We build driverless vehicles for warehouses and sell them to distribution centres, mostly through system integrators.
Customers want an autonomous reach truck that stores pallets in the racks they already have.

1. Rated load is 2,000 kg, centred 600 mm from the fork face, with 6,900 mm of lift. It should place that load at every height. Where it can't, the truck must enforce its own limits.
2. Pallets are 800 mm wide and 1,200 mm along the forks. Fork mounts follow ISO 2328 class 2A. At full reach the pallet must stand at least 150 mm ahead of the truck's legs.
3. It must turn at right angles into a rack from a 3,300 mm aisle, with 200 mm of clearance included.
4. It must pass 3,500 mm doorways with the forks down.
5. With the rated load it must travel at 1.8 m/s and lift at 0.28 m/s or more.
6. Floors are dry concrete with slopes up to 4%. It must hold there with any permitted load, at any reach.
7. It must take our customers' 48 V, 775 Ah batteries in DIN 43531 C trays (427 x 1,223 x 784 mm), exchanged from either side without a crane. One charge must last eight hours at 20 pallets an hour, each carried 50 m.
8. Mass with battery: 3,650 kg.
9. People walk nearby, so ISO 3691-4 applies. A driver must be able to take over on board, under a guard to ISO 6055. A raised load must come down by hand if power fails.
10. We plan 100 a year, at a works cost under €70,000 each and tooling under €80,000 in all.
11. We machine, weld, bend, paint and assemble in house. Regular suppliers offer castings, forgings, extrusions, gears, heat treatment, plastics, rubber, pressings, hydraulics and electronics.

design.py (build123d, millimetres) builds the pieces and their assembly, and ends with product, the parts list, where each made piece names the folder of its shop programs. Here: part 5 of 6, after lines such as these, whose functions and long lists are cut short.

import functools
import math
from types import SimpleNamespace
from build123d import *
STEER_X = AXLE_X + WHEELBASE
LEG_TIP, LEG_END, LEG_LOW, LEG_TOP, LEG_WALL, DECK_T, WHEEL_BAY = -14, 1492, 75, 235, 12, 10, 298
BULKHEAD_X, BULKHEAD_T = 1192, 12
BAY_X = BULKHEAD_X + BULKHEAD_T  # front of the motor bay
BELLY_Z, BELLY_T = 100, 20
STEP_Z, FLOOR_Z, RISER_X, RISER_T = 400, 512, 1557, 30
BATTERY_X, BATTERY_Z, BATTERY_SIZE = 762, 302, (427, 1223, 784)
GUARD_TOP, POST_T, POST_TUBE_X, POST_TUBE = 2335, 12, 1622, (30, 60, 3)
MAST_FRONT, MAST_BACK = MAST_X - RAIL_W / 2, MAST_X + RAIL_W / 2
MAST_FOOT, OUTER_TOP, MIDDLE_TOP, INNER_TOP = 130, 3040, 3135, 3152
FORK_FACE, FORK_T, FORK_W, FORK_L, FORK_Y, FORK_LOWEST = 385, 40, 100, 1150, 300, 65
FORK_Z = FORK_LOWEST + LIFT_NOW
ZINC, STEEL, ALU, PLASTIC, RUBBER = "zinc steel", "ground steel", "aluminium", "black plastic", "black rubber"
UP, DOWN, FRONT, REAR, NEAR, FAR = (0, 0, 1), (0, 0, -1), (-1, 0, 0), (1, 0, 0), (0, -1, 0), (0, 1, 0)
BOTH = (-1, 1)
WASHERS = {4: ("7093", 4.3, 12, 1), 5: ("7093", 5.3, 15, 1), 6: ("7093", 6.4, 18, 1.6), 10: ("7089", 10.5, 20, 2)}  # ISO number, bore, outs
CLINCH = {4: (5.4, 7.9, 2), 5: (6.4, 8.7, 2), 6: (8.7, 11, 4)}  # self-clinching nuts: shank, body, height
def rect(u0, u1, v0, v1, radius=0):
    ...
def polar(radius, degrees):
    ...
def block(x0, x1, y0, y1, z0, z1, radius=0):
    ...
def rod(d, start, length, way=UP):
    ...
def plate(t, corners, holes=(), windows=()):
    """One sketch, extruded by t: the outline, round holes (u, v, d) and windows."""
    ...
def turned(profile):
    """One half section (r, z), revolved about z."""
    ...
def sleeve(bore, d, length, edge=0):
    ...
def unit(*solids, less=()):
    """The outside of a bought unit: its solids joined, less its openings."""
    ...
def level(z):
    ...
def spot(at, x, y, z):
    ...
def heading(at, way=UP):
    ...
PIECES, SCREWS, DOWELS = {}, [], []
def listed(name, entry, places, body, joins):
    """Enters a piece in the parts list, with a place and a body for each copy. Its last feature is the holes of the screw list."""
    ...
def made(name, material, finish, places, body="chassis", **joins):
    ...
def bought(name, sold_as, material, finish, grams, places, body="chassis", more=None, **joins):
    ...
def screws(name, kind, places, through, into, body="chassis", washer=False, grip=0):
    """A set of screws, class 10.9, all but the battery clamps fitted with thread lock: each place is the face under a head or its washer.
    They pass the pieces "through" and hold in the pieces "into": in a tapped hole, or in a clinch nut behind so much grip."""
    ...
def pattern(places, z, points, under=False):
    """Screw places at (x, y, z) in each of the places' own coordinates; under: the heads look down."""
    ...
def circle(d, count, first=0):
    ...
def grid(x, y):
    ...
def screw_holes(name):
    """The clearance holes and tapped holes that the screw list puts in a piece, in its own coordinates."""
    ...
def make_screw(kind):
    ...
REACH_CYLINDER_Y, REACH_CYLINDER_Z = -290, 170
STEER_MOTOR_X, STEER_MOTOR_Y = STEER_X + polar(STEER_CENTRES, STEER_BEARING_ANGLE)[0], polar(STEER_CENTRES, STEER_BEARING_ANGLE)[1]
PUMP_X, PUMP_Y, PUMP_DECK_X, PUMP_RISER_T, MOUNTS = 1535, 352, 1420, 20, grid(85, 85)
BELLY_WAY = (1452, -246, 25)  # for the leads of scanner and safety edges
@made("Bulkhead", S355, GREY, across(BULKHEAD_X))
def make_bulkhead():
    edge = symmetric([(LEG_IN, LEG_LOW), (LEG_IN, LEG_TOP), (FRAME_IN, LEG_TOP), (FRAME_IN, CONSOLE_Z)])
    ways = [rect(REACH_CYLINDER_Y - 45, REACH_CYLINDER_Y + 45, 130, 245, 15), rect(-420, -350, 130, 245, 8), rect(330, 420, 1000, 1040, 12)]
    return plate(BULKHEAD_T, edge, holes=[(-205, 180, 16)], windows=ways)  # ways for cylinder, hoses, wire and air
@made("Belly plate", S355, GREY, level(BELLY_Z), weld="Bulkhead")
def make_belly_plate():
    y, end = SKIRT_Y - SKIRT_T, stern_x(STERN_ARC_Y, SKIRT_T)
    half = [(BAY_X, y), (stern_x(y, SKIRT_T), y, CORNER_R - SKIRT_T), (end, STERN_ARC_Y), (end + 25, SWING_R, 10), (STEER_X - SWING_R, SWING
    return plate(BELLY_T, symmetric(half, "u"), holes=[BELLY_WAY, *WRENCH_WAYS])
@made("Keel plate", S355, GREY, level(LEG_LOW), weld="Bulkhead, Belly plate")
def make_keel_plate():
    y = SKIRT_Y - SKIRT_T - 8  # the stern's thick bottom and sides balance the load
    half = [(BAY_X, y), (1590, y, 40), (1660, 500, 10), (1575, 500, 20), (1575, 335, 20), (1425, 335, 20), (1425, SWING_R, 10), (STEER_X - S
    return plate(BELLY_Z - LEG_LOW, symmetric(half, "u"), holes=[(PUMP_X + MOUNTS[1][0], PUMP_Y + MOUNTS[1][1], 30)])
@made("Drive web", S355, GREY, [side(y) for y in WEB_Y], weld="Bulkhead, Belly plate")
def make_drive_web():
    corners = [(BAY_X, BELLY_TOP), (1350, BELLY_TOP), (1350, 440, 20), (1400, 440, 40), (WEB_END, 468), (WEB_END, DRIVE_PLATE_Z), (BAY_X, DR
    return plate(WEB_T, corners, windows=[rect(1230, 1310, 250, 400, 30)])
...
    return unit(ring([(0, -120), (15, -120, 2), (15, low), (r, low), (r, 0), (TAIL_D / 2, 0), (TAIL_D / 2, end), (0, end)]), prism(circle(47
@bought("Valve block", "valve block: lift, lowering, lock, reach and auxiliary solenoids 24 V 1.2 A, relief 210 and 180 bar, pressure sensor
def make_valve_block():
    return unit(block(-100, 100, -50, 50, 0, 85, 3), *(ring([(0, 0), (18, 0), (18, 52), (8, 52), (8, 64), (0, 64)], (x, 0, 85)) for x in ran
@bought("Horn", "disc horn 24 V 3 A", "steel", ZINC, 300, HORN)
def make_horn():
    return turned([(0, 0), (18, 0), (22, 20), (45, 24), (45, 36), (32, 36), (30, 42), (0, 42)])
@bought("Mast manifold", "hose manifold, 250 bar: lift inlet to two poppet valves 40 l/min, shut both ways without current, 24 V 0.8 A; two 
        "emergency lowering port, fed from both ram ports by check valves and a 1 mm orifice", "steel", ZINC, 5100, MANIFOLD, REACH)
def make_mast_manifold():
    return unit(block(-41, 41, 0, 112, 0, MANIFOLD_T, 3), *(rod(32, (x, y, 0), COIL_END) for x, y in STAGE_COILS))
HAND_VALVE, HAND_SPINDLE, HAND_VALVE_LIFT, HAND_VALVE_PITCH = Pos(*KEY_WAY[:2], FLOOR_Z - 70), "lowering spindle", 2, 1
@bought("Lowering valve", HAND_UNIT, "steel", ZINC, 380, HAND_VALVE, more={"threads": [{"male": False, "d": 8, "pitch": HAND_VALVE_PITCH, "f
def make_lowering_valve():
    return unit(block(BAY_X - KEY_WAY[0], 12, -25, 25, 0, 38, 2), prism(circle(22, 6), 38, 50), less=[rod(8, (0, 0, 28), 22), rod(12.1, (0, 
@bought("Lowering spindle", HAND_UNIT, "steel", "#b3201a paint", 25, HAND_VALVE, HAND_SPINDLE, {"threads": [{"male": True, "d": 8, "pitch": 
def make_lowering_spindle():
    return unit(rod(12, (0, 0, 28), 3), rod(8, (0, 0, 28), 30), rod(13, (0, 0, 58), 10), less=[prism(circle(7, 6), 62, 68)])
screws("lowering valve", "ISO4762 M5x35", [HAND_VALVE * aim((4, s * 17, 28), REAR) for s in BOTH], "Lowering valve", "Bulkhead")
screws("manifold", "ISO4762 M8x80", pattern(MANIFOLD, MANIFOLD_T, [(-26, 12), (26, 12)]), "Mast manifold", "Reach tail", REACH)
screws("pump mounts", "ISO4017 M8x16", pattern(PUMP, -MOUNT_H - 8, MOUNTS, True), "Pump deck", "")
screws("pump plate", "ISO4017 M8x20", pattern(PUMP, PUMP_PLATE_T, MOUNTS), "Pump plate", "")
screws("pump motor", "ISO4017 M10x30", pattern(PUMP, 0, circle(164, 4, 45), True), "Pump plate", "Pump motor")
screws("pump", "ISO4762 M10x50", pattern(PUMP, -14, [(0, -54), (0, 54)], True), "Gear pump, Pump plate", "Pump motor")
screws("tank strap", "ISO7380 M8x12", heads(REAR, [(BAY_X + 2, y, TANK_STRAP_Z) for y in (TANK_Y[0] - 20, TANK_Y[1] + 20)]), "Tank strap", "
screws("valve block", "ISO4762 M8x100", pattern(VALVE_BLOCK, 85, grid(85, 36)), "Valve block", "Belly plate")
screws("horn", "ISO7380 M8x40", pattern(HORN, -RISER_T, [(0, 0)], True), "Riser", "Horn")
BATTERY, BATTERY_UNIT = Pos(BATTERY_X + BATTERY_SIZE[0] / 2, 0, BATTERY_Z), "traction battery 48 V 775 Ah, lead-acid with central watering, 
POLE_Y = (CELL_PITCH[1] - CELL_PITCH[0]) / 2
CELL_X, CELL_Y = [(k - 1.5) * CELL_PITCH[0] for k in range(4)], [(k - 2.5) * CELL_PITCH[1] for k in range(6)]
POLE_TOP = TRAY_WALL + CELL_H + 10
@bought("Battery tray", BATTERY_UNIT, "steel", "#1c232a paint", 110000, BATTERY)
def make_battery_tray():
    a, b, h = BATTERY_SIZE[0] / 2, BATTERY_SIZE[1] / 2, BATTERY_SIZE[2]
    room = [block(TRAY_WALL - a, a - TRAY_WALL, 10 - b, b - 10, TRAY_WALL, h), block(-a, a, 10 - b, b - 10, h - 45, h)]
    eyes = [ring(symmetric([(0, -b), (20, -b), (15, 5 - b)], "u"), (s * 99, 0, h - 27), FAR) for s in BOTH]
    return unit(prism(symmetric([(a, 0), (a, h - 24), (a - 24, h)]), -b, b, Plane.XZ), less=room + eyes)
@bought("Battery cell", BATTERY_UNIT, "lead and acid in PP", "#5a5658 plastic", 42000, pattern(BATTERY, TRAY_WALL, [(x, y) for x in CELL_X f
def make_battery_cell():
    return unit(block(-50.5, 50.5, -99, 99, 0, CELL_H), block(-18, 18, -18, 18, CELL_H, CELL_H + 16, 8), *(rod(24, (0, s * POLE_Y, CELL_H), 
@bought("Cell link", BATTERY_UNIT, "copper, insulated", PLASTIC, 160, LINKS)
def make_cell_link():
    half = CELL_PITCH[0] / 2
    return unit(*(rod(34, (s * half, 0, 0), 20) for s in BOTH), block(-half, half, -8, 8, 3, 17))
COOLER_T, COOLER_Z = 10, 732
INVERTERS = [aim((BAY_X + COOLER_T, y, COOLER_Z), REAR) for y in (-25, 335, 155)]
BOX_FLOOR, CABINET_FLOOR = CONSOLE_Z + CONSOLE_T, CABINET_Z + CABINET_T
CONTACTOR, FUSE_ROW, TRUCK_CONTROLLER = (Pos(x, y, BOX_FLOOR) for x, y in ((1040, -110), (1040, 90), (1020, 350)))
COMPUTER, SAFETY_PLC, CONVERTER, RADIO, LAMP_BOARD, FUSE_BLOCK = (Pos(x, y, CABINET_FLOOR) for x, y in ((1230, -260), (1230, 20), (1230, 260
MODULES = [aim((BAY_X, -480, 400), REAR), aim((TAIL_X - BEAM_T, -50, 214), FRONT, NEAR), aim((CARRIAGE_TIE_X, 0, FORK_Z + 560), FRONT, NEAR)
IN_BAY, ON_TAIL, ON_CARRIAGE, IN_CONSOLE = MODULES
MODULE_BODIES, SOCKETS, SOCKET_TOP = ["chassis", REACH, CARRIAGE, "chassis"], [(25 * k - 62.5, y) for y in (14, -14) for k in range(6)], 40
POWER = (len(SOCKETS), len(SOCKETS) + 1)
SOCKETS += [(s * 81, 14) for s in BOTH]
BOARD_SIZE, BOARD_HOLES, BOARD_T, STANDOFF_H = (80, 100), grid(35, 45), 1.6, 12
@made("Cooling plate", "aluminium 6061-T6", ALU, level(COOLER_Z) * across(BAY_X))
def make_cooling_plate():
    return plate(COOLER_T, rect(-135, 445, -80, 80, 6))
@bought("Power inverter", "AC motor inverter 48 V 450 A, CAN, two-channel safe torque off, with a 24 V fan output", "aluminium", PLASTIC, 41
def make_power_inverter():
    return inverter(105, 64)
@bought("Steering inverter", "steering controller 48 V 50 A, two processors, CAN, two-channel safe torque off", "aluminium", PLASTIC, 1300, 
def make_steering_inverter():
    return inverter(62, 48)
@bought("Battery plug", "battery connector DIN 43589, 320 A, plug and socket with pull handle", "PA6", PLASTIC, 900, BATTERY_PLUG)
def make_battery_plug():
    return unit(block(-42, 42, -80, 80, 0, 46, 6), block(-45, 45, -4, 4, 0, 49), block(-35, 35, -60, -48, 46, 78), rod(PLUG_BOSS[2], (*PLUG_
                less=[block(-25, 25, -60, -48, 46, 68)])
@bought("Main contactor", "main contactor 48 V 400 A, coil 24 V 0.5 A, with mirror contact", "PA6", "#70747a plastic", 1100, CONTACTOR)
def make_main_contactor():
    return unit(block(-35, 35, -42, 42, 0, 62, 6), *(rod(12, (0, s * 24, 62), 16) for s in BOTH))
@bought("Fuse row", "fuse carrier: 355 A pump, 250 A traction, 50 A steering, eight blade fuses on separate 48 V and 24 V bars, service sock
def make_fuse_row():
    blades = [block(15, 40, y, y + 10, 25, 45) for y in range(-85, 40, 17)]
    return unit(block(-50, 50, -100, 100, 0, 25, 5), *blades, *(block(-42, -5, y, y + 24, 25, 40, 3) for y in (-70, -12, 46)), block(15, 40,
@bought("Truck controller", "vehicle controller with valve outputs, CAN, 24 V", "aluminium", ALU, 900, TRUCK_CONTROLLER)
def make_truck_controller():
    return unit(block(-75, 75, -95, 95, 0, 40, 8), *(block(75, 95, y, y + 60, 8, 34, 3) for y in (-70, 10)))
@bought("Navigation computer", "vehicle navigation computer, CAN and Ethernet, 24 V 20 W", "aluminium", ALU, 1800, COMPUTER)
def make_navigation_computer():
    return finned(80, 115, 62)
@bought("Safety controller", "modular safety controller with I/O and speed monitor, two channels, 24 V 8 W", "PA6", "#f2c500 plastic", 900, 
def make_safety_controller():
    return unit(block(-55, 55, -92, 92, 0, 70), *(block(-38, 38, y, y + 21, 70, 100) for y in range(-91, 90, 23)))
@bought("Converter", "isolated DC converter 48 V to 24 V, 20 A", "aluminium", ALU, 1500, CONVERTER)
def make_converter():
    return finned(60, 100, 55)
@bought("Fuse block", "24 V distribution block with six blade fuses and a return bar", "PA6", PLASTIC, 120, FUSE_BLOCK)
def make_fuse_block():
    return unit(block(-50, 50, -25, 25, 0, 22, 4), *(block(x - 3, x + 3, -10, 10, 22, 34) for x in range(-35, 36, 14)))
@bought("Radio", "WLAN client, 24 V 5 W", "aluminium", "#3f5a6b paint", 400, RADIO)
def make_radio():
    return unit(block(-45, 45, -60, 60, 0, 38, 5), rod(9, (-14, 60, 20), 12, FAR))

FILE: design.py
@bought("Field module", "safety I/O module, twelve M12 sockets, two L-coded 16 A power plugs, two-channel outputs to 4 A, CANopen Safety, IP67, 24 V 3 W", "PBT-GF30", "#2f3338 plastic", 420, MODULES, MODULE_BODIES)
def make_field_module():
    return unit(block(-90, 90, -30, 30, 0, 28, 6), *(rod(12, (x, y, 28), SOCKET_TOP - 28) for x, y in SOCKETS))


@bought("Standoff", "hexagon standoff M3 x 12, female both ends", "brass", "brass", 2, pattern(LAMP_BOARD, 0, BOARD_HOLES),
        more={"threads": [{"male": False, "d": 3, "pitch": 0.5, "from": [0, 0, 0], "to": [0, 0, STANDOFF_H]}]})
def make_standoff():
    return plate(STANDOFF_H, circle(6.35, 6), holes=[(0, 0, 3)])


@made("Lamp board", "FR4", "green plastic", LAMP_BOARD * level(STANDOFF_H))
def make_lamp_board():
    a, b = BOARD_SIZE[0] / 2, BOARD_SIZE[1] / 2
    return plate(BOARD_T, rect(-a, a, -b, b), holes=[(x, y, 3.2) for x, y in BOARD_HOLES])


for at, owner, seat in zip(MODULES, MODULE_BODIES, ("Bulkhead", "Reach tail", "Carriage tie")):
    screws(f"module on {seat}", "ISO4762 M5x35", pattern(at, 28, [(-82, 0), (82, 0)]), "Field module", seat, owner)
screws("console module", "ISO7380 M5x16", pattern(IN_CONSOLE, -CONSOLE_T, [(-60, 0), (60, 0)], True), "Console box", "Field module")
screws("inverters", "ISO4762 M6x30", pattern(INVERTERS[:2], 8, grid(92, 69)) + pattern(INVERTERS[2], 8, grid(50, 69)), "Power inverter, Steering inverter, Cooling plate", "Bulkhead")
screws("battery plug", "ISO7380 M6x16", pattern(BATTERY_PLUG, -CONSOLE_T, [(-14, 14), (14, 14)], True), "Console box", "Battery plug")
screws("console electrics", "ISO7380 M5x16", pattern([CONTACTOR, FUSE_ROW, TRUCK_CONTROLLER], -CONSOLE_T, [(-22, -30), (22, 30)], True),
       "Console box", "Battery plug, Main contactor, Fuse row, Truck controller")
screws("cabinet electrics", "ISO7380 M5x10", pattern([COMPUTER, SAFETY_PLC, CONVERTER, RADIO], -CABINET_T, [(-30, -45), (30, 45)], True),
       "Cabinet shell", "Navigation computer, Safety controller, Converter, Radio")
screws("fuse block", "ISO7380 M5x10", pattern(FUSE_BLOCK, -CABINET_T, [(-40, 0), (40, 0)], True), "Cabinet shell", "Fuse block")
screws("standoffs", "ISO7380 M3x6", pattern(LAMP_BOARD, -CABINET_T, BOARD_HOLES, True), "Cabinet shell", "")
screws("lamp board", "ISO7380 M3x6", pattern(LAMP_BOARD, STANDOFF_H + BOARD_T, BOARD_HOLES), "", "")


# ---------------------------------------------------------------- chains, hoses and cables (their hidden runs
CHAIN, RED_LEAD, BLUE_LEAD, PHASE, SIGNAL = "blackened steel", "#b3201a plastic", "#1f3f9a plastic", "#d8641a plastic", "#2a2b2e plastic"
LOOP_X, LOOP_Z, OVER_BEAM, DUCT_X = 835, 228, 259, MAST_BACK + DUCT[0] / 2  # the loops that roll as the mast reaches lie under the battery bed
LOOP_BACK_X = 1025  # from here the loops run straight into their fittings


def grommet(d, t):
    """Two flanges for sheet; for plate, one flange and a tapered barb."""
    a, b, c = d / 2 - 2.5, d / 2, d / 2 + 1.5
    lip = [(c, t), (c, t + 2)] if t <= CONSOLE_T else [(b + 0.5, t), (b - 0.5, t + 3)]
    return turned([(a, -2), (c, -2), (c, 0), (b, 0), (b, t), *lip, (a, lip[1][1])])


GROMMETS = [(BOX_WAYS[0][0], CONSOLE_T, [DASH_WAY]), (BELLY_WAY[2], BELLY_T, [Pos(*BELLY_WAY[:2], BELLY_Z)]),
            *((size, CABINET_T, [Pos(x, y, CABINET_TOP) for x, y, d in LID_WAYS if d == size]) for size in (20, 40)),
            *((d, t, [Pos(x, y, GUARD_TOP)]) for (x, y, d), t in ((LASER_WAY, 5), (SPOT_WAY, 4)))]
for size, wall, seats in GROMMETS:
    bought(f"Grommet {size}", f"open rubber grommet for a {size} mm hole in a {wall} mm wall", "rubber EPDM", RUBBER, size / 10, seats)(functools.partial(grommet, size, wall))


def cable(d, finish, *way):
    """A cable through corners, bent at four diameters where there is room. A body's name among them starts a stretch that this body carries."""
    stretches = [] if isinstance(way[0], str) else [("chassis", [])]
    for item in way:
        stretches.append((item, [])) if isinstance(item, str) else stretches[-1][1].append(Vector(item))
    through = []
    for body, corners in stretches:
        legs = [b - a for a, b in zip(corners, corners[1:])]
        wants = [0, *(4 * d * math.tan(math.radians(a.get_angle(b)) / 2) for a, b in zip(legs, legs[1:])), 0]
        room = [min(1, leg.length / max(a + b, 1e-9)) for leg, a, b in zip(legs, wants, wants[1:])]
        cuts = [0, *(want * min(a, b) for want, a, b in zip(wants[1:], room, room[1:])), 0]
        for corner, leg, a, b in zip(corners, legs, cuts, cuts[1:]):
            for along in [a] + [leg.length - b] * (leg.length - a - b > 0.9):
                through.append([body, [round(v, 2) for v in corner + leg.normalized() * along], [round(v, 4) for v in leg.normalized()]])
    return {"d": d, "finish": finish, "through": through}


def over_sheave(x, y, z, r):
    """Up at the rear, and down at the front."""
    return [(x + r, y, z - 5), *((x + u, y, z + w) for u, w in (polar(r / math.cos(math.radians(15)), a) for a in range(15, 180, 30))), (x - r, y, z - 5)]


def socket(module, k, lead=30):
    """Out of a field module's socket."""
    return [spot(module, *SOCKETS[k], SOCKET_TOP + z) for z in (0, lead)]


def on_carriage(*corners):
    return [(x, y, FORK_Z + z) for x, y, z in corners]


def rolling_loop(y, end, belly):
    """From the bulkhead forward, round, and back to a place on the reach carriage; the loops lie one inside the other, and full reach takes up their bellies."""
    x = LOOP_X + y + 335
    out, back = Vector(x, end[1] + belly, LOOP_Z), Vector(LOOP_BACK_X, end[1], LOOP_Z)
    return [(x, y, LOOP_Z), out, out + (back - out) * 0.6, REACH, out + (back - out) * 0.9, back, end]

def held(clamp, x, *heights):
    """Places above and below the middle of a clamp's way."""
    return [Vector(spot(clamp, x, 0, HOSE_CLAMP_H / 2)) + (0, 0, z) for z in heights]


def up_the_mast(duct, low, shelf, clamp, x, y):
    """Through the duct, along the head shelf, through its clamp and over the main pulley."""
    z = HEAD_Z + 38
    foot, bottom, middle, top = held(clamp, x, z - clamp.position.Z, -HOSE_CLAMP_L / 2, 0, HOSE_CLAMP_L / 2)
    return [(*duct, low), (*duct, z), *((*corner, z) for corner in shelf), foot, bottom, REACH, middle, top, MIDDLE, *over_sheave(SHEAVE_X, y, SHEAVE_Z, HOSE_R)]


def to_the_carriage(clamps, down, up, turn, y):
    """Down through the hose tie's clamp, round by the turn's width, up through the inner tie's, over the free pulley and into the carriage's."""
    entry, bottom = held(clamps[1], down, HOSE_CLAMP_L / 2, -HOSE_CLAMP_L / 2 - abs(turn) / 2)
    return [INNER, entry, bottom, bottom + (0, turn, 0), entry + (0, turn, 30), *held(clamps[2], up, -330, HOSE_CLAMP_L / 2),
            CROSSHEAD, *over_sheave(FREE_RAM_X, y, CROSSHEAD_Z, HOSE_R), CARRIAGE, *held(clamps[3], up, HOSE_CLAMP_L / 2)]


def chains():
    for s in BOTH:
        for (fixed, x, y, z, *_), (moved, u, _, w, *_), carrier, high in ((*ANCHOR_SETS[:2], MIDDLE, SHEAVE_Z), (*ANCHOR_SETS[2:], CROSSHEAD, CROSSHEAD_Z)):
            head = z + STUD_ABOVE + STUD_HEAD
            yield cable(CHAIN_T, CHAIN, fixed, (x, s * y, head), (x, s * y, head + 10), carrier, *over_sheave((x + u) / 2, s * y, high, CHAIN_R),
                        moved, (u, s * y, w + ANCHOR_H + 10), (u, s * y, w + ANCHOR_H))


def hoses():
    ports, face, outlets = STEP_Z + MOUNT_H - 92, TAIL_X - BEAM_T - MANIFOLD_T, 253
    # The suction hose, 25 inside, goes on over both tails with a worm clip on each; it is drawn from tip to tip
    yield cable(TAIL_D + 10, RUBBER, spot(SUCTION, 0, 0, BOSS_H + 10 + TAIL_L), (PUMP_X - TAIL_L, PUMP_Y, SUCTION_Z))
    # The 30 l/min of the lift run in DN 12 hose, and up the mast in two DN 10 side by side: the empty forks' 18 bar lose 5 in them warm, and 8 at 20 degrees.
    yield cable(MAIN_D, RUBBER, (PUMP_X - 53, PUMP_Y - 22, ports), (PUMP_X - 53, 230, ports), (1268, 230, ports), (1268, -360, ports), (1322, -444, 300), (1322, -444, 205))
    yield cable(MAIN_D, RUBBER, spot(FILTER, 0, -46, 26), (1336, 180, 626), (1286, 70, 610), (1286, 70, 362), (1290, -300, 362), (1350, -445, 362), (1350, -445, 205))
    for x, port in ((1469, 1420), (907, 1390)):
        yield cable(8, RUBBER, (x, REACH_CYLINDER_Y, REACH_PORT_Z), (x, REACH_CYLINDER_Y, 234), *[(1320, REACH_CYLINDER_Y, 234)] * (x < BAY_X), (port, -440, 238), (port, -440, 205))
    for y, port, inlet in ((-363, 1440, -212), (-374, 1400, -196)):
        yield cable(AUX_D, RUBBER, (port, -430, 150), (port, y + 10, 150), (1300, y, LOOP_Z), *rolling_loop(y, (face, inlet, LOOP_Z), 120))
    yield cable(MAIN_D, RUBBER, (1350, -430, 180), (1350, -350, 180), (1240, -390, LOOP_Z), *rolling_loop(-390, (face, -170, LOOP_Z), 200))
    inlet, drain = (spot(HAND_VALVE, 0, s * 14, 0) for s in BOTH)
    yield cable(6, RUBBER, inlet, (*inlet[:2], 330), (inlet[0] + 5, -354, 290), (inlet[0] + 5, -354, LOOP_Z), *rolling_loop(-354, (face, -226, LOOP_Z), 100))
    yield cable(6, RUBBER, drain, (*drain[:2], 150), (drain[0], -470, 150), spot(VALVE_BLOCK, -100, 10, 30))
    for s, (x, y, z) in zip(BOTH, PIPE_ENDS):
        yield cable(14, RUBBER, REACH, (1150, s * 41 - 191, outlets), (1150, s * 406, OVER_BEAM), (680, s * 406, OVER_BEAM), (680, s * 406, 700), (x, y, 860), (x, y, z + UNION_SEAT - UNION_L))
    # Those that run over the pulleys are compact mast hose, 210 bar, least bend radius 40.
    for x, duct_y, shelf_x, way, turn, port, main, free in zip((1128, 1106), (378, 366), (785, 770), HOSE_CLAMP_WAYS, (120, 80), (576, 563), MAIN_HOSE_Y, FREE_HOSE_Y):
        yield cable(AUX_D, RUBBER, REACH, (x, -232, outlets), (x, -duct_y, OVER_BEAM),
                    *up_the_mast((DUCT_X, -duct_y), OVER_BEAM, [(shelf_x, -300), (shelf_x, way - 205)], HOSE_CLAMPS[0], way, -main),
                    *to_the_carriage(HOSE_CLAMPS, way, -way, turn, -free), *held(HOSE_CLAMPS[3], -way, 292 - CARRIAGE_CLAMP_Z), *on_carriage((port, -48, 292)))
    for x, duct, shelf, way, y in zip((1128, 1106), ((729, 378), (715, 364)), ([(774, 295), (782, 220)], [(756, 285), (756, 200)]), LIFT_CLAMP_WAYS, MAIN_LIFT_Y):
        port = JUNCTION.position.Z + JUNCTION_H / 2
        yield cable(LIFT_D, RUBBER, REACH, (x, -150, outlets), (x, duct[1] + way / 7, outlets), *up_the_mast(duct, TAIL_TOP, shelf, LIFT_CLAMP, way, y),
                    INNER, (HOSE_TIE_BACK + 15, y, port + 50), (HOSE_TIE_BACK + 15, y, port))
    (x, y, z), outlet = spot(FREE_RAM.ports[0], 32, 0, ELBOW_Z), spot(JUNCTION, -26, 0, 15)
    yield cable(MAIN_D, RUBBER, INNER, outlet, (outlet[0], 35, outlet[2]), (outlet[0], 35, 720), (690, y, 860), (x, y, 1000), (x, y, z))
    for s, barrel in zip(BOTH, TILT_BARRELS):
        for port, x in ((576, 625), (564, 594)):
            yield cable(6, RUBBER, CARRIAGE, *on_carriage((port, s * 48, 250), (port, s * 118, 250), (x, s * TILT_RAM_Y, 235), (x, s * TILT_RAM_Y, 210)),
                        barrel, *on_carriage((x, s * TILT_RAM_Y, 188), (x, s * TILT_RAM_Y, 183.5)))
    for z, y, bend, port in ((262, -131, (-129, 241), -127), (272, -121, (-102, 263), -15)):
        yield cable(6, RUBBER, CARRIAGE, *on_carriage((577, -48, z), (577, y, z), (539, y, z)), TILT, *on_carriage((518, *bend), (518, port, SHIFT_RAM_Z), (SHIFT_RAM_X + 37, port, SHIFT_RAM_Z)))


def power_cables():
    poles, studs = BATTERY_Z + POLE_TOP, COOLER_Z - 45
    for finish, x, pin, rise in ((RED_LEAD, CELL_X[0], 18, -175), (BLUE_LEAD, CELL_X[-1], -18, -135)):
        x, y, _ = spot(BATTERY, x, CELL_Y[0] - POLE_Y, 0)
        bend = spot(BATTERY_PLUG, pin, rise, 23)
        yield cable(14, finish, (x, y, poles), (x, y, poles + 44), (*bend[:2], poles + 44), bend, spot(BATTERY_PLUG, pin, -80, 23))
    x, y, z = spot(BATTERY_PLUG, *PLUG_BOSS[:2], -8)
    yield cable(12, RED_LEAD, (x, y, z + 9), (965, y, z + 9), (1000, y, 1234), (1040, -134, 1234), (1040, -134, 1193))
    yield cable(5, RED_LEAD, (1046, -134, 1186), (1095, -134, 1186), (1095, -30, 1186), (1068, 10, 1186), (1068, 10, 1160))
    yield cable(5, BLUE_LEAD, (x, y + 13, z - 3), (950, y + 13, z - 3), (950, 100, 1128), (990, 100, 1128))
    yield cable(12, BLUE_LEAD, (x, y, z - 9), (1155, y, z - 9), (1155, 532, 1140), (1297, 532, 1140), (1297, 532, 738), (1297, 405, 738), (1287, 405, studs + 7))
    yield cable(12, RED_LEAD, (1040, -86, 1193), (1040, -86, 1234), (1016, 2, 1234), (1016, 2, 1140))
    for d, fuse, y, z, stud in ((12, 32, 568, 779, (1288, 10)), (6, 90, 552, 763, (1271, 176)), (12, 148, 536, 747, (1288, 370))):
        yield cable(d, RED_LEAD, (1016, fuse, 1155), (1016, fuse, 1197), (1170 - fuse / 2, y, 1197), (1314, y, 1197), (1314, y, z), (1314, stud[1], z), (*stud, studs + 7))
    yield cable(12, BLUE_LEAD, (1286, 405, studs - 7), (1286, 405, 638), (1286, 45, 638), (1286, 45, studs - 7))
    yield cable(6, BLUE_LEAD, (1270, 196, studs - 7), (1270, 196, 656), (1286, 45, 656), (1286, 45, studs - 7))
    for k in range(3):
        for middle, motor, face in ((-25, 0, 1415), (335, PUMP_Y, 1410)):
            a, b = middle - 35 * k, motor + 30 - 30 * k
            yield cable(10, PHASE, (1292, a, studs), (1325, a, studs), (1380, b, studs), (face, b, studs))
    yield cable(10, PHASE, (1276, 134, studs), (1400, 134, studs), (1580, STEER_MOTOR_Y, studs), (STEER_MOTOR_X - 43, STEER_MOTOR_Y, studs))


def to_the_bay(start, y, x, z):
    """From a unit in the console through the loom way, down beside the seat, and through the motor cover's notch."""
    high = 1184
    return [start, (*start[:2], high), (start[0] + 30, y, high), (x, y, high), (x, y, z), (x, 435, z)]


def bay_leads():
    plugs = COOLER_Z + 35

    def plug(y, x=1280):
        return [(1335, y, plugs), (x, y, plugs)]

    yield cable(8, SIGNAL, (1115, 400, 1136), (1143, 400, 1136), (1143, 550, 1162), (1297, 550, 1162), (1297, 550, 792), (1335, 352, 792), *plug(352))
    yield cable(5, SIGNAL, *plug(318)[::-1], *plug(172, 1264))
    yield cable(5, SIGNAL, *plug(138, 1264)[::-1], *plug(-8))
    yield cable(5, SIGNAL, (STEER_X - 82.5, 0, 825), (1400, 0, 825), (1322, -78, 790), (1312, -78, 600), (1266, -56, 570), (1266, -56, 386), (1276, -300, 386), *socket(IN_BAY, 4, 45)[::-1])
    for at, y in zip(FANS, (-22, -16)):
        yield cable(4, SIGNAL, spot(at, 0, FAN_SIZE / 2, y), spot(at, 0, 85, y), (1335, *spot(at, 0, 85, y)[1:]), *plug(y))
    yield cable(5, SIGNAL, (STEER_X - 98, 0, plugs), (1400, 0, plugs), *plug(-31))
    yield cable(5, SIGNAL, (STEER_MOTOR_X - 45, STEER_MOTOR_Y, plugs), (1400, STEER_MOTOR_Y, plugs), *plug(149, 1264))
    yield cable(5, SIGNAL, (PUMP_X - 30, PUMP_Y, 785), (PUMP_X - 30, PUMP_Y, 808), (1400, 329, 808), *plug(329))
    yield cable(4, SIGNAL, (1335, 425, 990), (1335, 505, 990), (1335, 505, 778), (1335, 440, 778), (1360, 400, 778), (1360, 340, plugs), (1280, 340, plugs))
    for k, (x, y, face) in enumerate(((1325, 346, 1280), (1332, 155, 1264), (1339, -42, 1280))):  # safe torque off
        yield cable(5, SIGNAL, *to_the_bay(socket(IN_CONSOLE, 4 - k)[0], 528 + 7 * k, x, 789), (x + 25, y + 50, 789), (x + 25, y, plugs), (face, y, plugs))
    yield cable(5, SIGNAL, *to_the_bay(socket(IN_CONSOLE, 1)[0], 549, 1346, 781), (1400, 300, STEER_TOP + 22), (1400, STEER_MOTOR_Y, STEER_TOP + 22), (STEER_MOTOR_X - 26, STEER_MOTOR_Y, STEER_TOP + 22))
    # The safety bus to the bay module, and the fused 24 V leads of bay and tail module
    ends = [[(1262, -340, 414), (1290, -375, 414), *socket(IN_BAY, 5, 46)[::-1]], [(1254, -330, 395), (1270, -365, 414), *socket(IN_BAY, POWER[1], 26)[::-1]],
            [(1245, -413, 330), (1245, -413, LOOP_Z), *rolling_loop(-413, socket(ON_TAIL, POWER[1])[0], 180)]]
    for start, y, x, end in zip((socket(IN_CONSOLE, 0)[0], (1068, 112, 1160), (1068, 95, 1160)), (557, 565, 573), (1263, 1254, 1245), ends):
        yield cable(7, SIGNAL, *to_the_bay(start, y, x, 797), (x, 86, 808), (x, 86, 368), (x, -280, 368), *end)
    tube = [(x, ARM_Y, z) for x, z in ARM_PATH[::-1]]
    x, z, y = ARM_WAY
    mouth = Vector(tube[0]) + (Vector(tube[1]) - tube[0]).normalized() * 6
    yield cable(6, SIGNAL, ARM, (1758, ARM_Y - y, 1580), (x, ARM_Y - y, 1575), (x, ARM_Y - y, z), mouth, tube[1], Vector(tube[2]) - (0, 0, 5),
                "chassis", (1705, 480, 1110), (1722, 478, 1020), (1722, 478, 860), (1712, 470, 640), (1660, 485, 640), (1385, 485, 640), (1332, 560, 640), (1332, 560, 735),
                (1332, 300, 735), (1370, 240, plugs), (1370, 161, plugs), (1264, 161, plugs))
    for k, pedal in enumerate(PEDALS):
        x, y, z = pedal.position
        yield cable(5, SIGNAL, *socket(IN_BAY, k, x - 1262), (x, y, 470), (x, y, z))
    yield cable(5, SIGNAL, *socket(IN_BAY, 3, 210), (1490, -490, 440), (1515, -490, 440))
    yield cable(8, SIGNAL, *socket(IN_BAY, 6, 86), (1330, -480, 320), (1330, -480, 269))
    x, y, _ = BELLY_WAY
    yield cable(6, SIGNAL, *socket(IN_BAY, 7, 204), (x - 4, y, 330), (x - 4, y, 78), (1560, -300, 78), (1615, -300, 78))
    yield cable(6, SIGNAL, *socket(IN_BAY, 8, 55), (1299, -300, 315), (1245, -200, 315), (1245, 222, 315), (1245, 222, 145), (1450, 222, 145), (1450, 267, 145), (1450, 267, 78), (1560, 300, 78), (1615, 300, 78))
    yield cable(5, SIGNAL, *socket(IN_BAY, 9, 110), (1354, -330, 330), (1350, -215, 280), (1350, -215, 240), (1324, -215, 240))
    yield cable(7, SIGNAL, *socket(IN_BAY, 11, 32), (1276, -405, LOOP_Z), *rolling_loop(-405, socket(ON_TAIL, 5)[0], 180))
    # The three safety edges lie in one loop; its leads are tied up under the keel, above the scanners' plane.
    under = LEG_LOW - 4
    yield cable(4, SIGNAL, *socket(IN_BAY, 10, 213), (x + 5, y, 340), (x + 5, y, 86), (1595, -300, 86), (1600, -426, under), (1612, -648, under), (1612, -648, 48), (BUMPER_END, -648, 48))
    for s in BOTH:
        yield cable(4, SIGNAL, (BUMPER_END, s * 660, 48), (1620, s * 660, 48), (1620, s * 660, under), (1690, s * 385, under), (1738, s * 385, 85), (1738, s * 385, 125),
                    (1745, s * 423, 135), (1745, s * 423, 165), (1750.7, s * 401.6, 165))


def mast_leads():
    low, high = socket(ON_TAIL, POWER[0], 60), socket(ON_CARRIAGE, POWER[0], 28)
    yield cable(LEAD_D, SIGNAL, REACH, *low, (low[1][0], 345, LOOP_Z), (940, 345, OVER_BEAM), *up_the_mast((732, 360), OVER_BEAM, [(750, 290), (750, 170)], LEAD_CLAMPS[0], LEAD_OFFSET, MAIN_LIFT_Y[2]),
                *to_the_carriage(LEAD_CLAMPS, LEAD_OFFSET, LEAD_OFFSET, -56, FREE_HOSE_Y[1]), *held(LEAD_CLAMPS[3], LEAD_OFFSET, -30),
                *on_carriage((588, 122, 272), (high[1][0] + 10, 122, 272), (*high[1][:2], 450)), *high[::-1])
    yield cable(5, SIGNAL, REACH, *socket(ON_TAIL, 0, 60), (low[1][0], 80, LOOP_Z))  # its CAN pair branches off at each end
    yield cable(5, SIGNAL, CARRIAGE, *socket(ON_CARRIAGE, 0, 28), *on_carriage((*high[1][:2], 500)))
    yield cable(5, SIGNAL, REACH, *socket(ON_TAIL, 1, 80), (1000, 393, 240), (900, 393, OVER_BEAM), (711, 392, OVER_BEAM), (711, 382, 310), (711, 382, 2882), (760, 300, 2882), (760, 90, 2882), (770, 60, 2910), (770, 27, 2910))
    yield cable(5, SIGNAL, INNER, (721, 62, 690), (721, 95, 780), (721, 95, 3000), (660, 85, 3040), (660, 85, INNER_TOP - 45), (660, WIRE_Y - 27, INNER_TOP - 45))
    yield cable(6, SIGNAL, REACH, *socket(ON_TAIL, 6, 60), (790, 120, 150), (790, 120, 74), (690, 120, 74))
    for k, coil in zip((10, 9), STAGE_COILS):
        yield cable(4, SIGNAL, REACH, *socket(ON_TAIL, k, 190 - 10 * k), spot(MANIFOLD, *coil, 230 - 10 * k), spot(MANIFOLD, *coil, COIL_END))
    for s, k, station in zip(BOTH, (4, 2), STOP_STATIONS):
        x, y, z = spot(station, *STATION_GLAND)
        yield cable(5, SIGNAL, REACH, *socket(ON_TAIL, k, 100), (980, s * 150, 242), (940, s * 419, 242), (800, s * 419, OVER_BEAM), (730, s * 419, OVER_BEAM), (730, s * 419, 1050),
                    (725, y, 1050), (x + 15, y, 1025), (x, y, z + 20), (x, y, z))


def carriage_leads():
    for k, y in enumerate(CARRIAGE_COILS):
        yield cable(4, SIGNAL, CARRIAGE, *socket(ON_CARRIAGE, 10 - k, 18), *on_carriage((502, y, 450), (569, y, 400)), spot(CARRIAGE_VALVE, y, 77, 14))
    yield cable(4, SIGNAL, CARRIAGE, *socket(ON_CARRIAGE, 6, 18), *on_carriage((502, 62, 450), (558, 56, 350), (558, 56, 232), (566, 10, 232), (570, 0, 190)), TILT, *on_carriage((520, 0, 145), (504, 0, 145)))
    post = LOAD_POST[1] / 2 + POST_FEET[0].position.Y
    high, low = (spot(at, 0, y, 40) for at, y in zip(CAMERAS, (21, -21)))
    ways = [(1, 60, [(415, 60, low[2]), (low[0], 45, low[2]), low]),
            *((k, s * 100, on_carriage((415, s * 100, 275), (372, s * 160, 275), (372, s * (FORK_Y - FORK_W), 275))) for s, k in zip(BOTH, (3, 2))),
            (4, -130, [*on_carriage((415, -130, 510), (405, post + 4, 510), (405, post + 4, 1370), (405, post + 52, 1415)), (405, post + 52, high[2]), high])]
    for k, y, way in ways:  # to cameras and flaps, in bows that give with tilt and sideshift
        yield cable(4, SIGNAL, CARRIAGE, *socket(ON_CARRIAGE, k, 10), FORKS, *on_carriage((425, y, 600), (415, y, 560)), *way)


def draw_wires():
    """Each pays out from its encoder's drum. The two lift wires end beyond the chains, on inner frame and carriage: their sum is the forks' true height."""
    yield cable(1, STEEL, (1240, -205, 213), (1240, -205, 180), (BULKHEAD_X, -205, 180), REACH, (TAIL_X + 2, -205, 180), (TAIL_X, -205, 180))
    yield cable(1, STEEL, REACH, (WIRE_X, 0, HEAD_Z + 140), (WIRE_X, 0, HEAD_Z + 145), INNER, (WIRE_X, 0, WIRE_ARM_Z - 5), (WIRE_X, 0, WIRE_ARM_Z))
    drum, lug = INNER_TOP - 81, FORK_Z + TILT_RAM_Z + LUG_R
    yield cable(1, STEEL, INNER, (TILT_RAM_X, WIRE_Y, drum), (TILT_RAM_X, WIRE_Y, drum - 5), CARRIAGE, (TILT_RAM_X, WIRE_Y, lug + 5), (TILT_RAM_X, WIRE_Y, lug))


def cab_leads():
    board = CABINET_FLOOR + STANDOFF_H + BOARD_T

    def to_board(y):
        return [(1430, y, 2130), (1430, y, board + 10)]

    for at, y in ((DISPLAY, 295), (JOYSTICK, 312)):
        yield cable(5, SIGNAL, spot(at, 0, 0, 0), spot(at, 0, 0, -90), (1140, y - 80, 1170), (1140, y, 1136), (1115, y, 1136))
    yield cable(5, SIGNAL, (1068, 130, 1160), (1068, 130, 1182), (1068, 275, 1182), (1068, 275, 1155))
    yield cable(4, SIGNAL, spot(TRUCK_KEY, 0, 0, -45), spot(TRUCK_KEY, 0, 0, -75), (1165, 280, 1170), (1150, 328, 1136), (1115, 328, 1136))
    yield cable(4, SIGNAL, (1005, -110, 1150), (930, -110, 1150), (930, 440, 1180), *socket(IN_CONSOLE, 6, 25)[::-1])
    yield cable(5, SIGNAL, (*DASH_STOP, DASH_Z - 45), (*DASH_STOP, 1200), (1175, DASH_STOP[1], 1200), (1175, -450, 1172), (1175, 450, 1180), *socket(IN_CONSOLE, 11, 25)[::-1])
    yield cable(6, SIGNAL, *socket(IN_CONSOLE, 8, 25), (998, 420, 1180), (998, 420, 1155))
    for start, y, x, end in (((1068, 165, 1157), 556, 1474, (1290, 260, 2075)), (socket(IN_CONSOLE, 5)[0], 567, 1486, (1285, 100, 2100))):
        yield cable(8, SIGNAL, start, (*start[:2], 1214), (1150, y, 1214), (1632, y, 1214), (1632, y, 2295), (x, y, 2295), (x, y - 22, 2240), (x, 455, 2240), (x, 455, 2150),
                    (1330, end[1] + 60, 2140), (1330, *end[1:]), end)
    yield cable(10, RED_LEAD, (1040, 190, 1128), (1040, 235, 1128), (1128, 235, 1175), (1128, 570, 1165), (1500, 570, 1165), (1641, 552, 1200), (1641, 552, 2306), (1496, 552, 2306), (1496, 552, 2233),
                (1486, 463, 2233), (1486, 463, 2140), (1400, 420, 2061), spot(FUSE_BLOCK, 50, 0, 12))
    yield cable(7, RED_LEAD, (1068, 78, 1160), (1068, 78, 1192), (*socket(IN_CONSOLE, POWER[0])[0][:2], 1192), socket(IN_CONSOLE, POWER[0])[0])
    yield cable(5, SIGNAL, (STEER_X - 29, 0, 860), (1385, 0, 860), (1385, 330, 820), (1353, 430, 774), (1353, 556, 774), (1353, 556, 1150), (1641, 562, 1150), (1641, 562, 2305), (1465, 562, 2305),
                (1465, 562, 2229), (1470, 464, 2229), (1470, 464, 2150), (1320, 130, 2150), (1320, 75, 2100), (1285, 75, 2100))  # the drive's safety encoder
    yield cable(10, RED_LEAD, spot(CONVERTER, 0, 100, 12), spot(FUSE_BLOCK, 0, -25, 12))
    for y, x, end in ((-10, 1140, (1175, 60, 2075)), (10, 1122, (1150, -200, 2065))):
        start = spot(FUSE_BLOCK, -50, y, 12)
        yield cable(5, RED_LEAD, start, (x, *start[1:]), (x, *end[1:]), end)
    yield cable(5, RED_LEAD, spot(FUSE_BLOCK, 50, -18, 12), spot(FUSE_BLOCK, 85, -18, 12), (1315, 300, 2065), (1355, 300, 2065))
    yield cable(5, RED_LEAD, spot(FUSE_BLOCK, 50, -11, 12), spot(FUSE_BLOCK, 110, -11, 12), (1345, 330, 2110), (1370, 180, 2110), (1370, 65, 2110), (1370, 65, board + 10))
    yield cable(5, SIGNAL, (1285, 20, 2105), (1370, 20, 2105), (1370, 20, board + 10))
    yield cable(5, SIGNAL, (1230, -72, 2080), (1230, -145, 2080))
    yield cable(5, SIGNAL, (1355, 235, 2075), (1335, 235, 2075), (1335, -165, 2075), (1310, -165, 2075))
    for at, deep, end in ((KEY_SWITCH, 45, (1285, -55, 2105)), (STOP_BUTTONS[0], 45, (1285, -30, 2105)), (FASCIA * level(FASCIA_T), 0, (1310, -232, 2085))):
        yield cable(5, SIGNAL, spot(at, 0, 0, -deep), spot(at, 0, 0, -70), (1345, *end[1:]), end)
    yield cable(6, SIGNAL, spot(LASER, 0, -19, 0), (LASER_X, LASER_Y - 19, 2270), (1364, 455, 2225), (1364, 455, 2168), (1290, -180, 2168), (1290, -180, 2111))
    x, y, z = AERIAL.position
    yield cable(4, SIGNAL, (x, y, z), (x, y, 2069), (x, 352, 2069))
    for s, beacon, pin in zip(BOTH, BEACONS, (28, 52)):
        x, y, z = beacon.position
        yield cable(4, SIGNAL, (x, y * 0.975, z), (x, y * 0.975, 2290), (x - 3, s * 455, 2290), (x - 3, s * 455, 2176), (1420, pin + s * 60, 2176), *to_board(pin))
    x, y, _ = SPOT_WAY
    yield cable(4, SIGNAL, (1676, y, 2364), (x, y, 2364), (x, y, 2295), (1480, y, 2295), (1480, y, 2165), *to_board(72))
    yield cable(4, SIGNAL, spot(REAR_CAMERA, -12, 0, -40), spot(REAR_CAMERA, -45, 0, -40), (1645, y - 5, 2295), (1480, y - 5, 2295), (1480, y - 5, 2155), (1272, -200, 2155), (1272, -200, 2111))
    yield cable(4, SIGNAL, (1540, -597, 1798), (1490, -597, 2020), (1440, -597, 2220), (1440, -455, 2220), (1390, -455, 2220), (1390, -455, 2168), (1400, -50, 2168), *to_board(8))


def cable_list():
    return [*chains(), *hoses(), *power_cables(), *bay_leads(), *mast_leads(), *carriage_leads(), *cab_leads(), *draw_wires()]


# ---------------------------------------------------------------- from the lists to the product
def clinch_nut(d):
    shank, body, high = CLINCH[d]
    return turned([(d / 2, -0.9), (shank / 2, -0.9), (shank / 2, 0), (body / 2, 0), (body / 2, high), (d / 2, high)])

for size, (number, *sizes) in WASHERS.items():
    bought(f"Washer {size}", f"plain washer ISO {number}, " + " x ".join(map(str, sizes)), "steel", ZINC, round(0.0062 * (sizes[1] ** 2 - sizes[0] ** 2) * sizes[2], 1),
           [s.seat for s in SCREWS if s.washer and s.d == size])(functools.partial(sleeve, *sizes))
for size in CLINCH:
    users = [s for s in SCREWS if s.grip and s.d == size]
    listed(f"Clinch nut {size}", {"bought": f"CLINCH M{size}"}, [s.seat * level(-s.grip) * Rot(180, 0, 0) for s in users], "chassis",
           {"press": ", ".join(s.into[0] for s in users)})(functools.partial(clinch_nut, size))


def copies(make):
    return [at * make() for at in make.piece.places]


def fasteners(kind):
    return [s.at * make_screw(kind) for s in SCREWS if s.kind == kind]


@functools.cache
def copy_list():
    """Each copy's name, with its piece, place, body and box."""
    found = {}
    for piece in PIECES.values():
        box = piece.make().bounding_box(optimal=False)
        for k, (at, body) in enumerate(zip(piece.places, piece.bodies)):
            corners = list(zip(*(spot(at, x, y, z) for x in (box.min.X, box.max.X) for y in (box.min.Y, box.max.Y) for z in (box.min.Z, box.max.Z))))
            found[f"{piece.name}-{k + 1}"] = SimpleNamespace(piece=piece, at=at, body=body, low=[min(c) for c in corners], high=[max(c) for c in corners])
    return found


def piece_entries():
    entries = {f"Screw {s.kind}": {"bought": s.kind} for s in SCREWS}
    for name, piece in PIECES.items():
        threads = [{"male": False, "d": h.d, "pitch": h.pitch, "from": list(h.at), "to": list(h.at + h.along * h.depth)} for h in screw_holes(name) if h.pitch]
        entries[name] = {**piece.entry, **({"threads": threads} if threads and "bought" in piece.entry else {})}
    return entries


def body_list():
    bodies = {"chassis": []}
    for name, body in [*((n, c.body) for n, c in copy_list().items()), *((s.copy, s.body) for s in SCREWS)]:
        bodies.setdefault(body, []).append(name)
    return bodies


def join_list():
    """Each piece is joined to those copies of its partners that it meets on the same body. Welds are MIG fillets."""
    def meet(a, b):
        overlaps = sorted(min(p, q) - max(u, v) for p, q, u, v in zip(a.high, b.high, a.low, b.low))
        return a.body == b.body and overlaps[0] > -0.15 and overlaps[1] > 1

    knobs = [[knob, s.copy, "press"] for knob, s in zip(named("Star knob"), (s for s in SCREWS if s.set == "battery clamps"))]
    return knobs + [[name, other, how] for name, a in copy_list().items() for how, partners in a.piece.joins.items()
                    for other, b in copy_list().items() if b.piece.name in partners.split(", ") and meet(a, b)]


OUT, IN, AXIAL, BACK = "from its own side", "from the middle", "along its own z", "against its own z"


def named(text):
    """ "Lug" is every copy of that piece, "Lug-3" one of them."""
    return [text] if text in copy_list() else [f"{text}-{k + 1}" for k in range(len(PIECES[text].places))]


def way_of(name, way):
    if not isinstance(way, str):
        return list(way)
    copy = copy_list()[name]
    s = math.copysign(1, copy.low[1] + copy.high[1])
    return list({OUT: (0, s, 0), IN: (0, -s, 0), AXIAL: heading(copy.at), BACK: heading(copy.at, DOWN)}[way])


def put(names, way, travel=60):
    """One step for each copy."""
    return [{"put": [name], "from": way_of(name, way), "travel": travel} for text in names.split(", ") for name in named(text)]


def put_unit(names, way, travel=60):
    """The parts of a bought unit go in together: one step for each unit."""
    return [{"put": list(parts), "from": way_of(parts[0], way), "travel": travel} for parts in zip(*map(named, names.split(", ")))]


def fix(sets):
    """One step for the screws of a set that point the same way."""
    steps = {}
    for name in sets.split(", "):
        for s in (s for s in SCREWS if s.set == name):
            steps.setdefault((name, s.length, heading(s.at)), []).append(s.copy)
    washers = [step for d in WASHERS for k, s in enumerate(s for s in SCREWS if s.washer and s.d == d) if s.set in sets.split(", ") for step in put(f"Washer {d}-{k + 1}", AXIAL, 5)]
    return washers + [{"put": names, "from": list(way), "travel": length + 2} for (_, length, way), names in steps.items()]


def from_above(name, *outs):
    """Each of the set's screws is lowered to a place so far out on its axis, and goes in from there."""
    mine = [s for s in SCREWS if s.set == name]
    return [{"put": [s.copy], "path": [[outs[k] * v for v in heading(s.at)], [0, 0, 1200]]} for k, s in enumerate(mine)]


def group(name, steps, way=None, travel=60, path=None):
    """Built aside, then put in."""
    steps = [{"put": steps[0]["put"]} if "put" in steps[0] else steps[0], *steps[1:]]
    return [{"group": name, "steps": steps}, {"put": ["@" + name], **({"path": path} if path else {"from": list(way), "travel": travel} if way else {})}]


def some(name, numbers):
    return ", ".join(f"{name}-{k}" for k in numbers)


def weld_stubs(body):
    return put(some("Roller stub", [k + 1 for k, b in enumerate(STUB_BODIES) if b == body]), AXIAL)


def fit_rollers(body):
    name, before = ("Reach roller", 0) if body == REACH else ("Roller", ON_REACH)
    return [step for k in (k + 1 for k, b in enumerate(STUB_BODIES) if b == body)
            for step in (*put_unit(f"{name} inner ring-{k - before}, {name} outer ring-{k - before}", AXIAL), *put(f"Circlip 45-{k}, Plug shim-{k}, Wear plug-{k}", AXIAL))]


def pin(*numbers):
    return [step for k in numbers for step in (*put(f"Clevis pin-{k}", AXIAL, 57.5), *fix(f"pin {k}"))]


def pin_by(k, *path):
    """A pin and its locking screw that come round a corner."""
    return [{"put": step["put"], "path": list(path)} for step in pin(k)]


def fit_sheave(k, its_pulley):
    steps = [*put(f"Sheave-{k}", AXIAL), *put_unit(f"Sheave bearing inner ring-{k}, Sheave bearing outer ring-{k}", AXIAL, 70)]
    return [*group(f"sheave {k}", steps, heading(SHEAVE_STUBS[k - 1]), 110), *put(f"Circlip 35-{k}, {its_pulley}, Pulley washer-{k}, Circlip 20-{k + 2}", AXIAL)]


def fit_clamps(k):
    return [*put(f"Hose clamp-{k}, Lead clamp-{k}", AXIAL), *fix(f"clamps on {HOSE_STATIONS[k - 1][0]}")]


def fit_adjusters(*numbers):
    """Each goes in with its upper nut; nut and lock nut follow from below."""
    return [step for k in numbers for step in (*group(f"adjuster {k}", put(f"Chain adjuster-{k}, Adjuster nut-{3 * k - 2}", DOWN), UP, 120), *put(some("Adjuster nut", (3 * k - 1, 3 * k)), DOWN, 35))]


def fix_on(sets, s):
    """Those screws of the sets that lie on one side of the truck."""
    mine = {screw.copy for screw in SCREWS if screw.at.position.Y * s >= 0}
    return [{**step, "put": [n for n in step["put"] if n in mine]} for step in fix(sets) if mine & set(step["put"])]


def build_ram(name, k, s, elbow, on_rod=()):
    plunger = [*put(f"{name} rod-{k}, {name} piston-{k}, {name} guide ring-{k}", DOWN), *fix_on(f"{name} piston", s), *on_rod]
    gland = [*put(f"{name} gland-{k}, {name} seal-{k}, {name} wiper-{k}", UP), *put(f"{name} O ring-{k}", DOWN)]
    return [*put(f"{name} barrel-{k}, {name} base-{k}", DOWN), *put(f"{name} collar-{k}", UP, 120), *group(f"{name} plunger {k}", plunger, UP, 2400),
            *group(f"{name} head {k}", gland, UP, 600), *fix_on(f"{name} gland, {name} bleeder", s), *put(f"Port seal-{elbow}, Port elbow-{elbow}", AXIAL, 20)]


def chain_lug(k, s):
    return group(f"chain lug {k}", [*put(f"Chain lug-{k}, Chain anchor-{k}", UP), *fix_on("anchors on Chain lug", s)], UP, 150)


def fit_load_wheel(k):
    a, b = 2 * k - 1, 2 * k
    steps = [*put_unit(f"Load wheel hub-{k}, Load tyre-{k}", UP), *put_unit(f"Load bearing inner ring-{a}, Load bearing outer ring-{a}", BACK), *put(f"Wheel sleeve-{k}", AXIAL, 90),
             *put_unit(f"Load bearing inner ring-{b}, Load bearing outer ring-{b}", AXIAL), *put(f"Wheel spacer-{a}", BACK), *put(f"Wheel spacer-{b}, Wheel shim-{k}, Axle plate-{k}", AXIAL)]
    return [*group(f"load wheel {k}", steps, UP, 300), *put(f"Load axle-{k}", BACK, 200)]
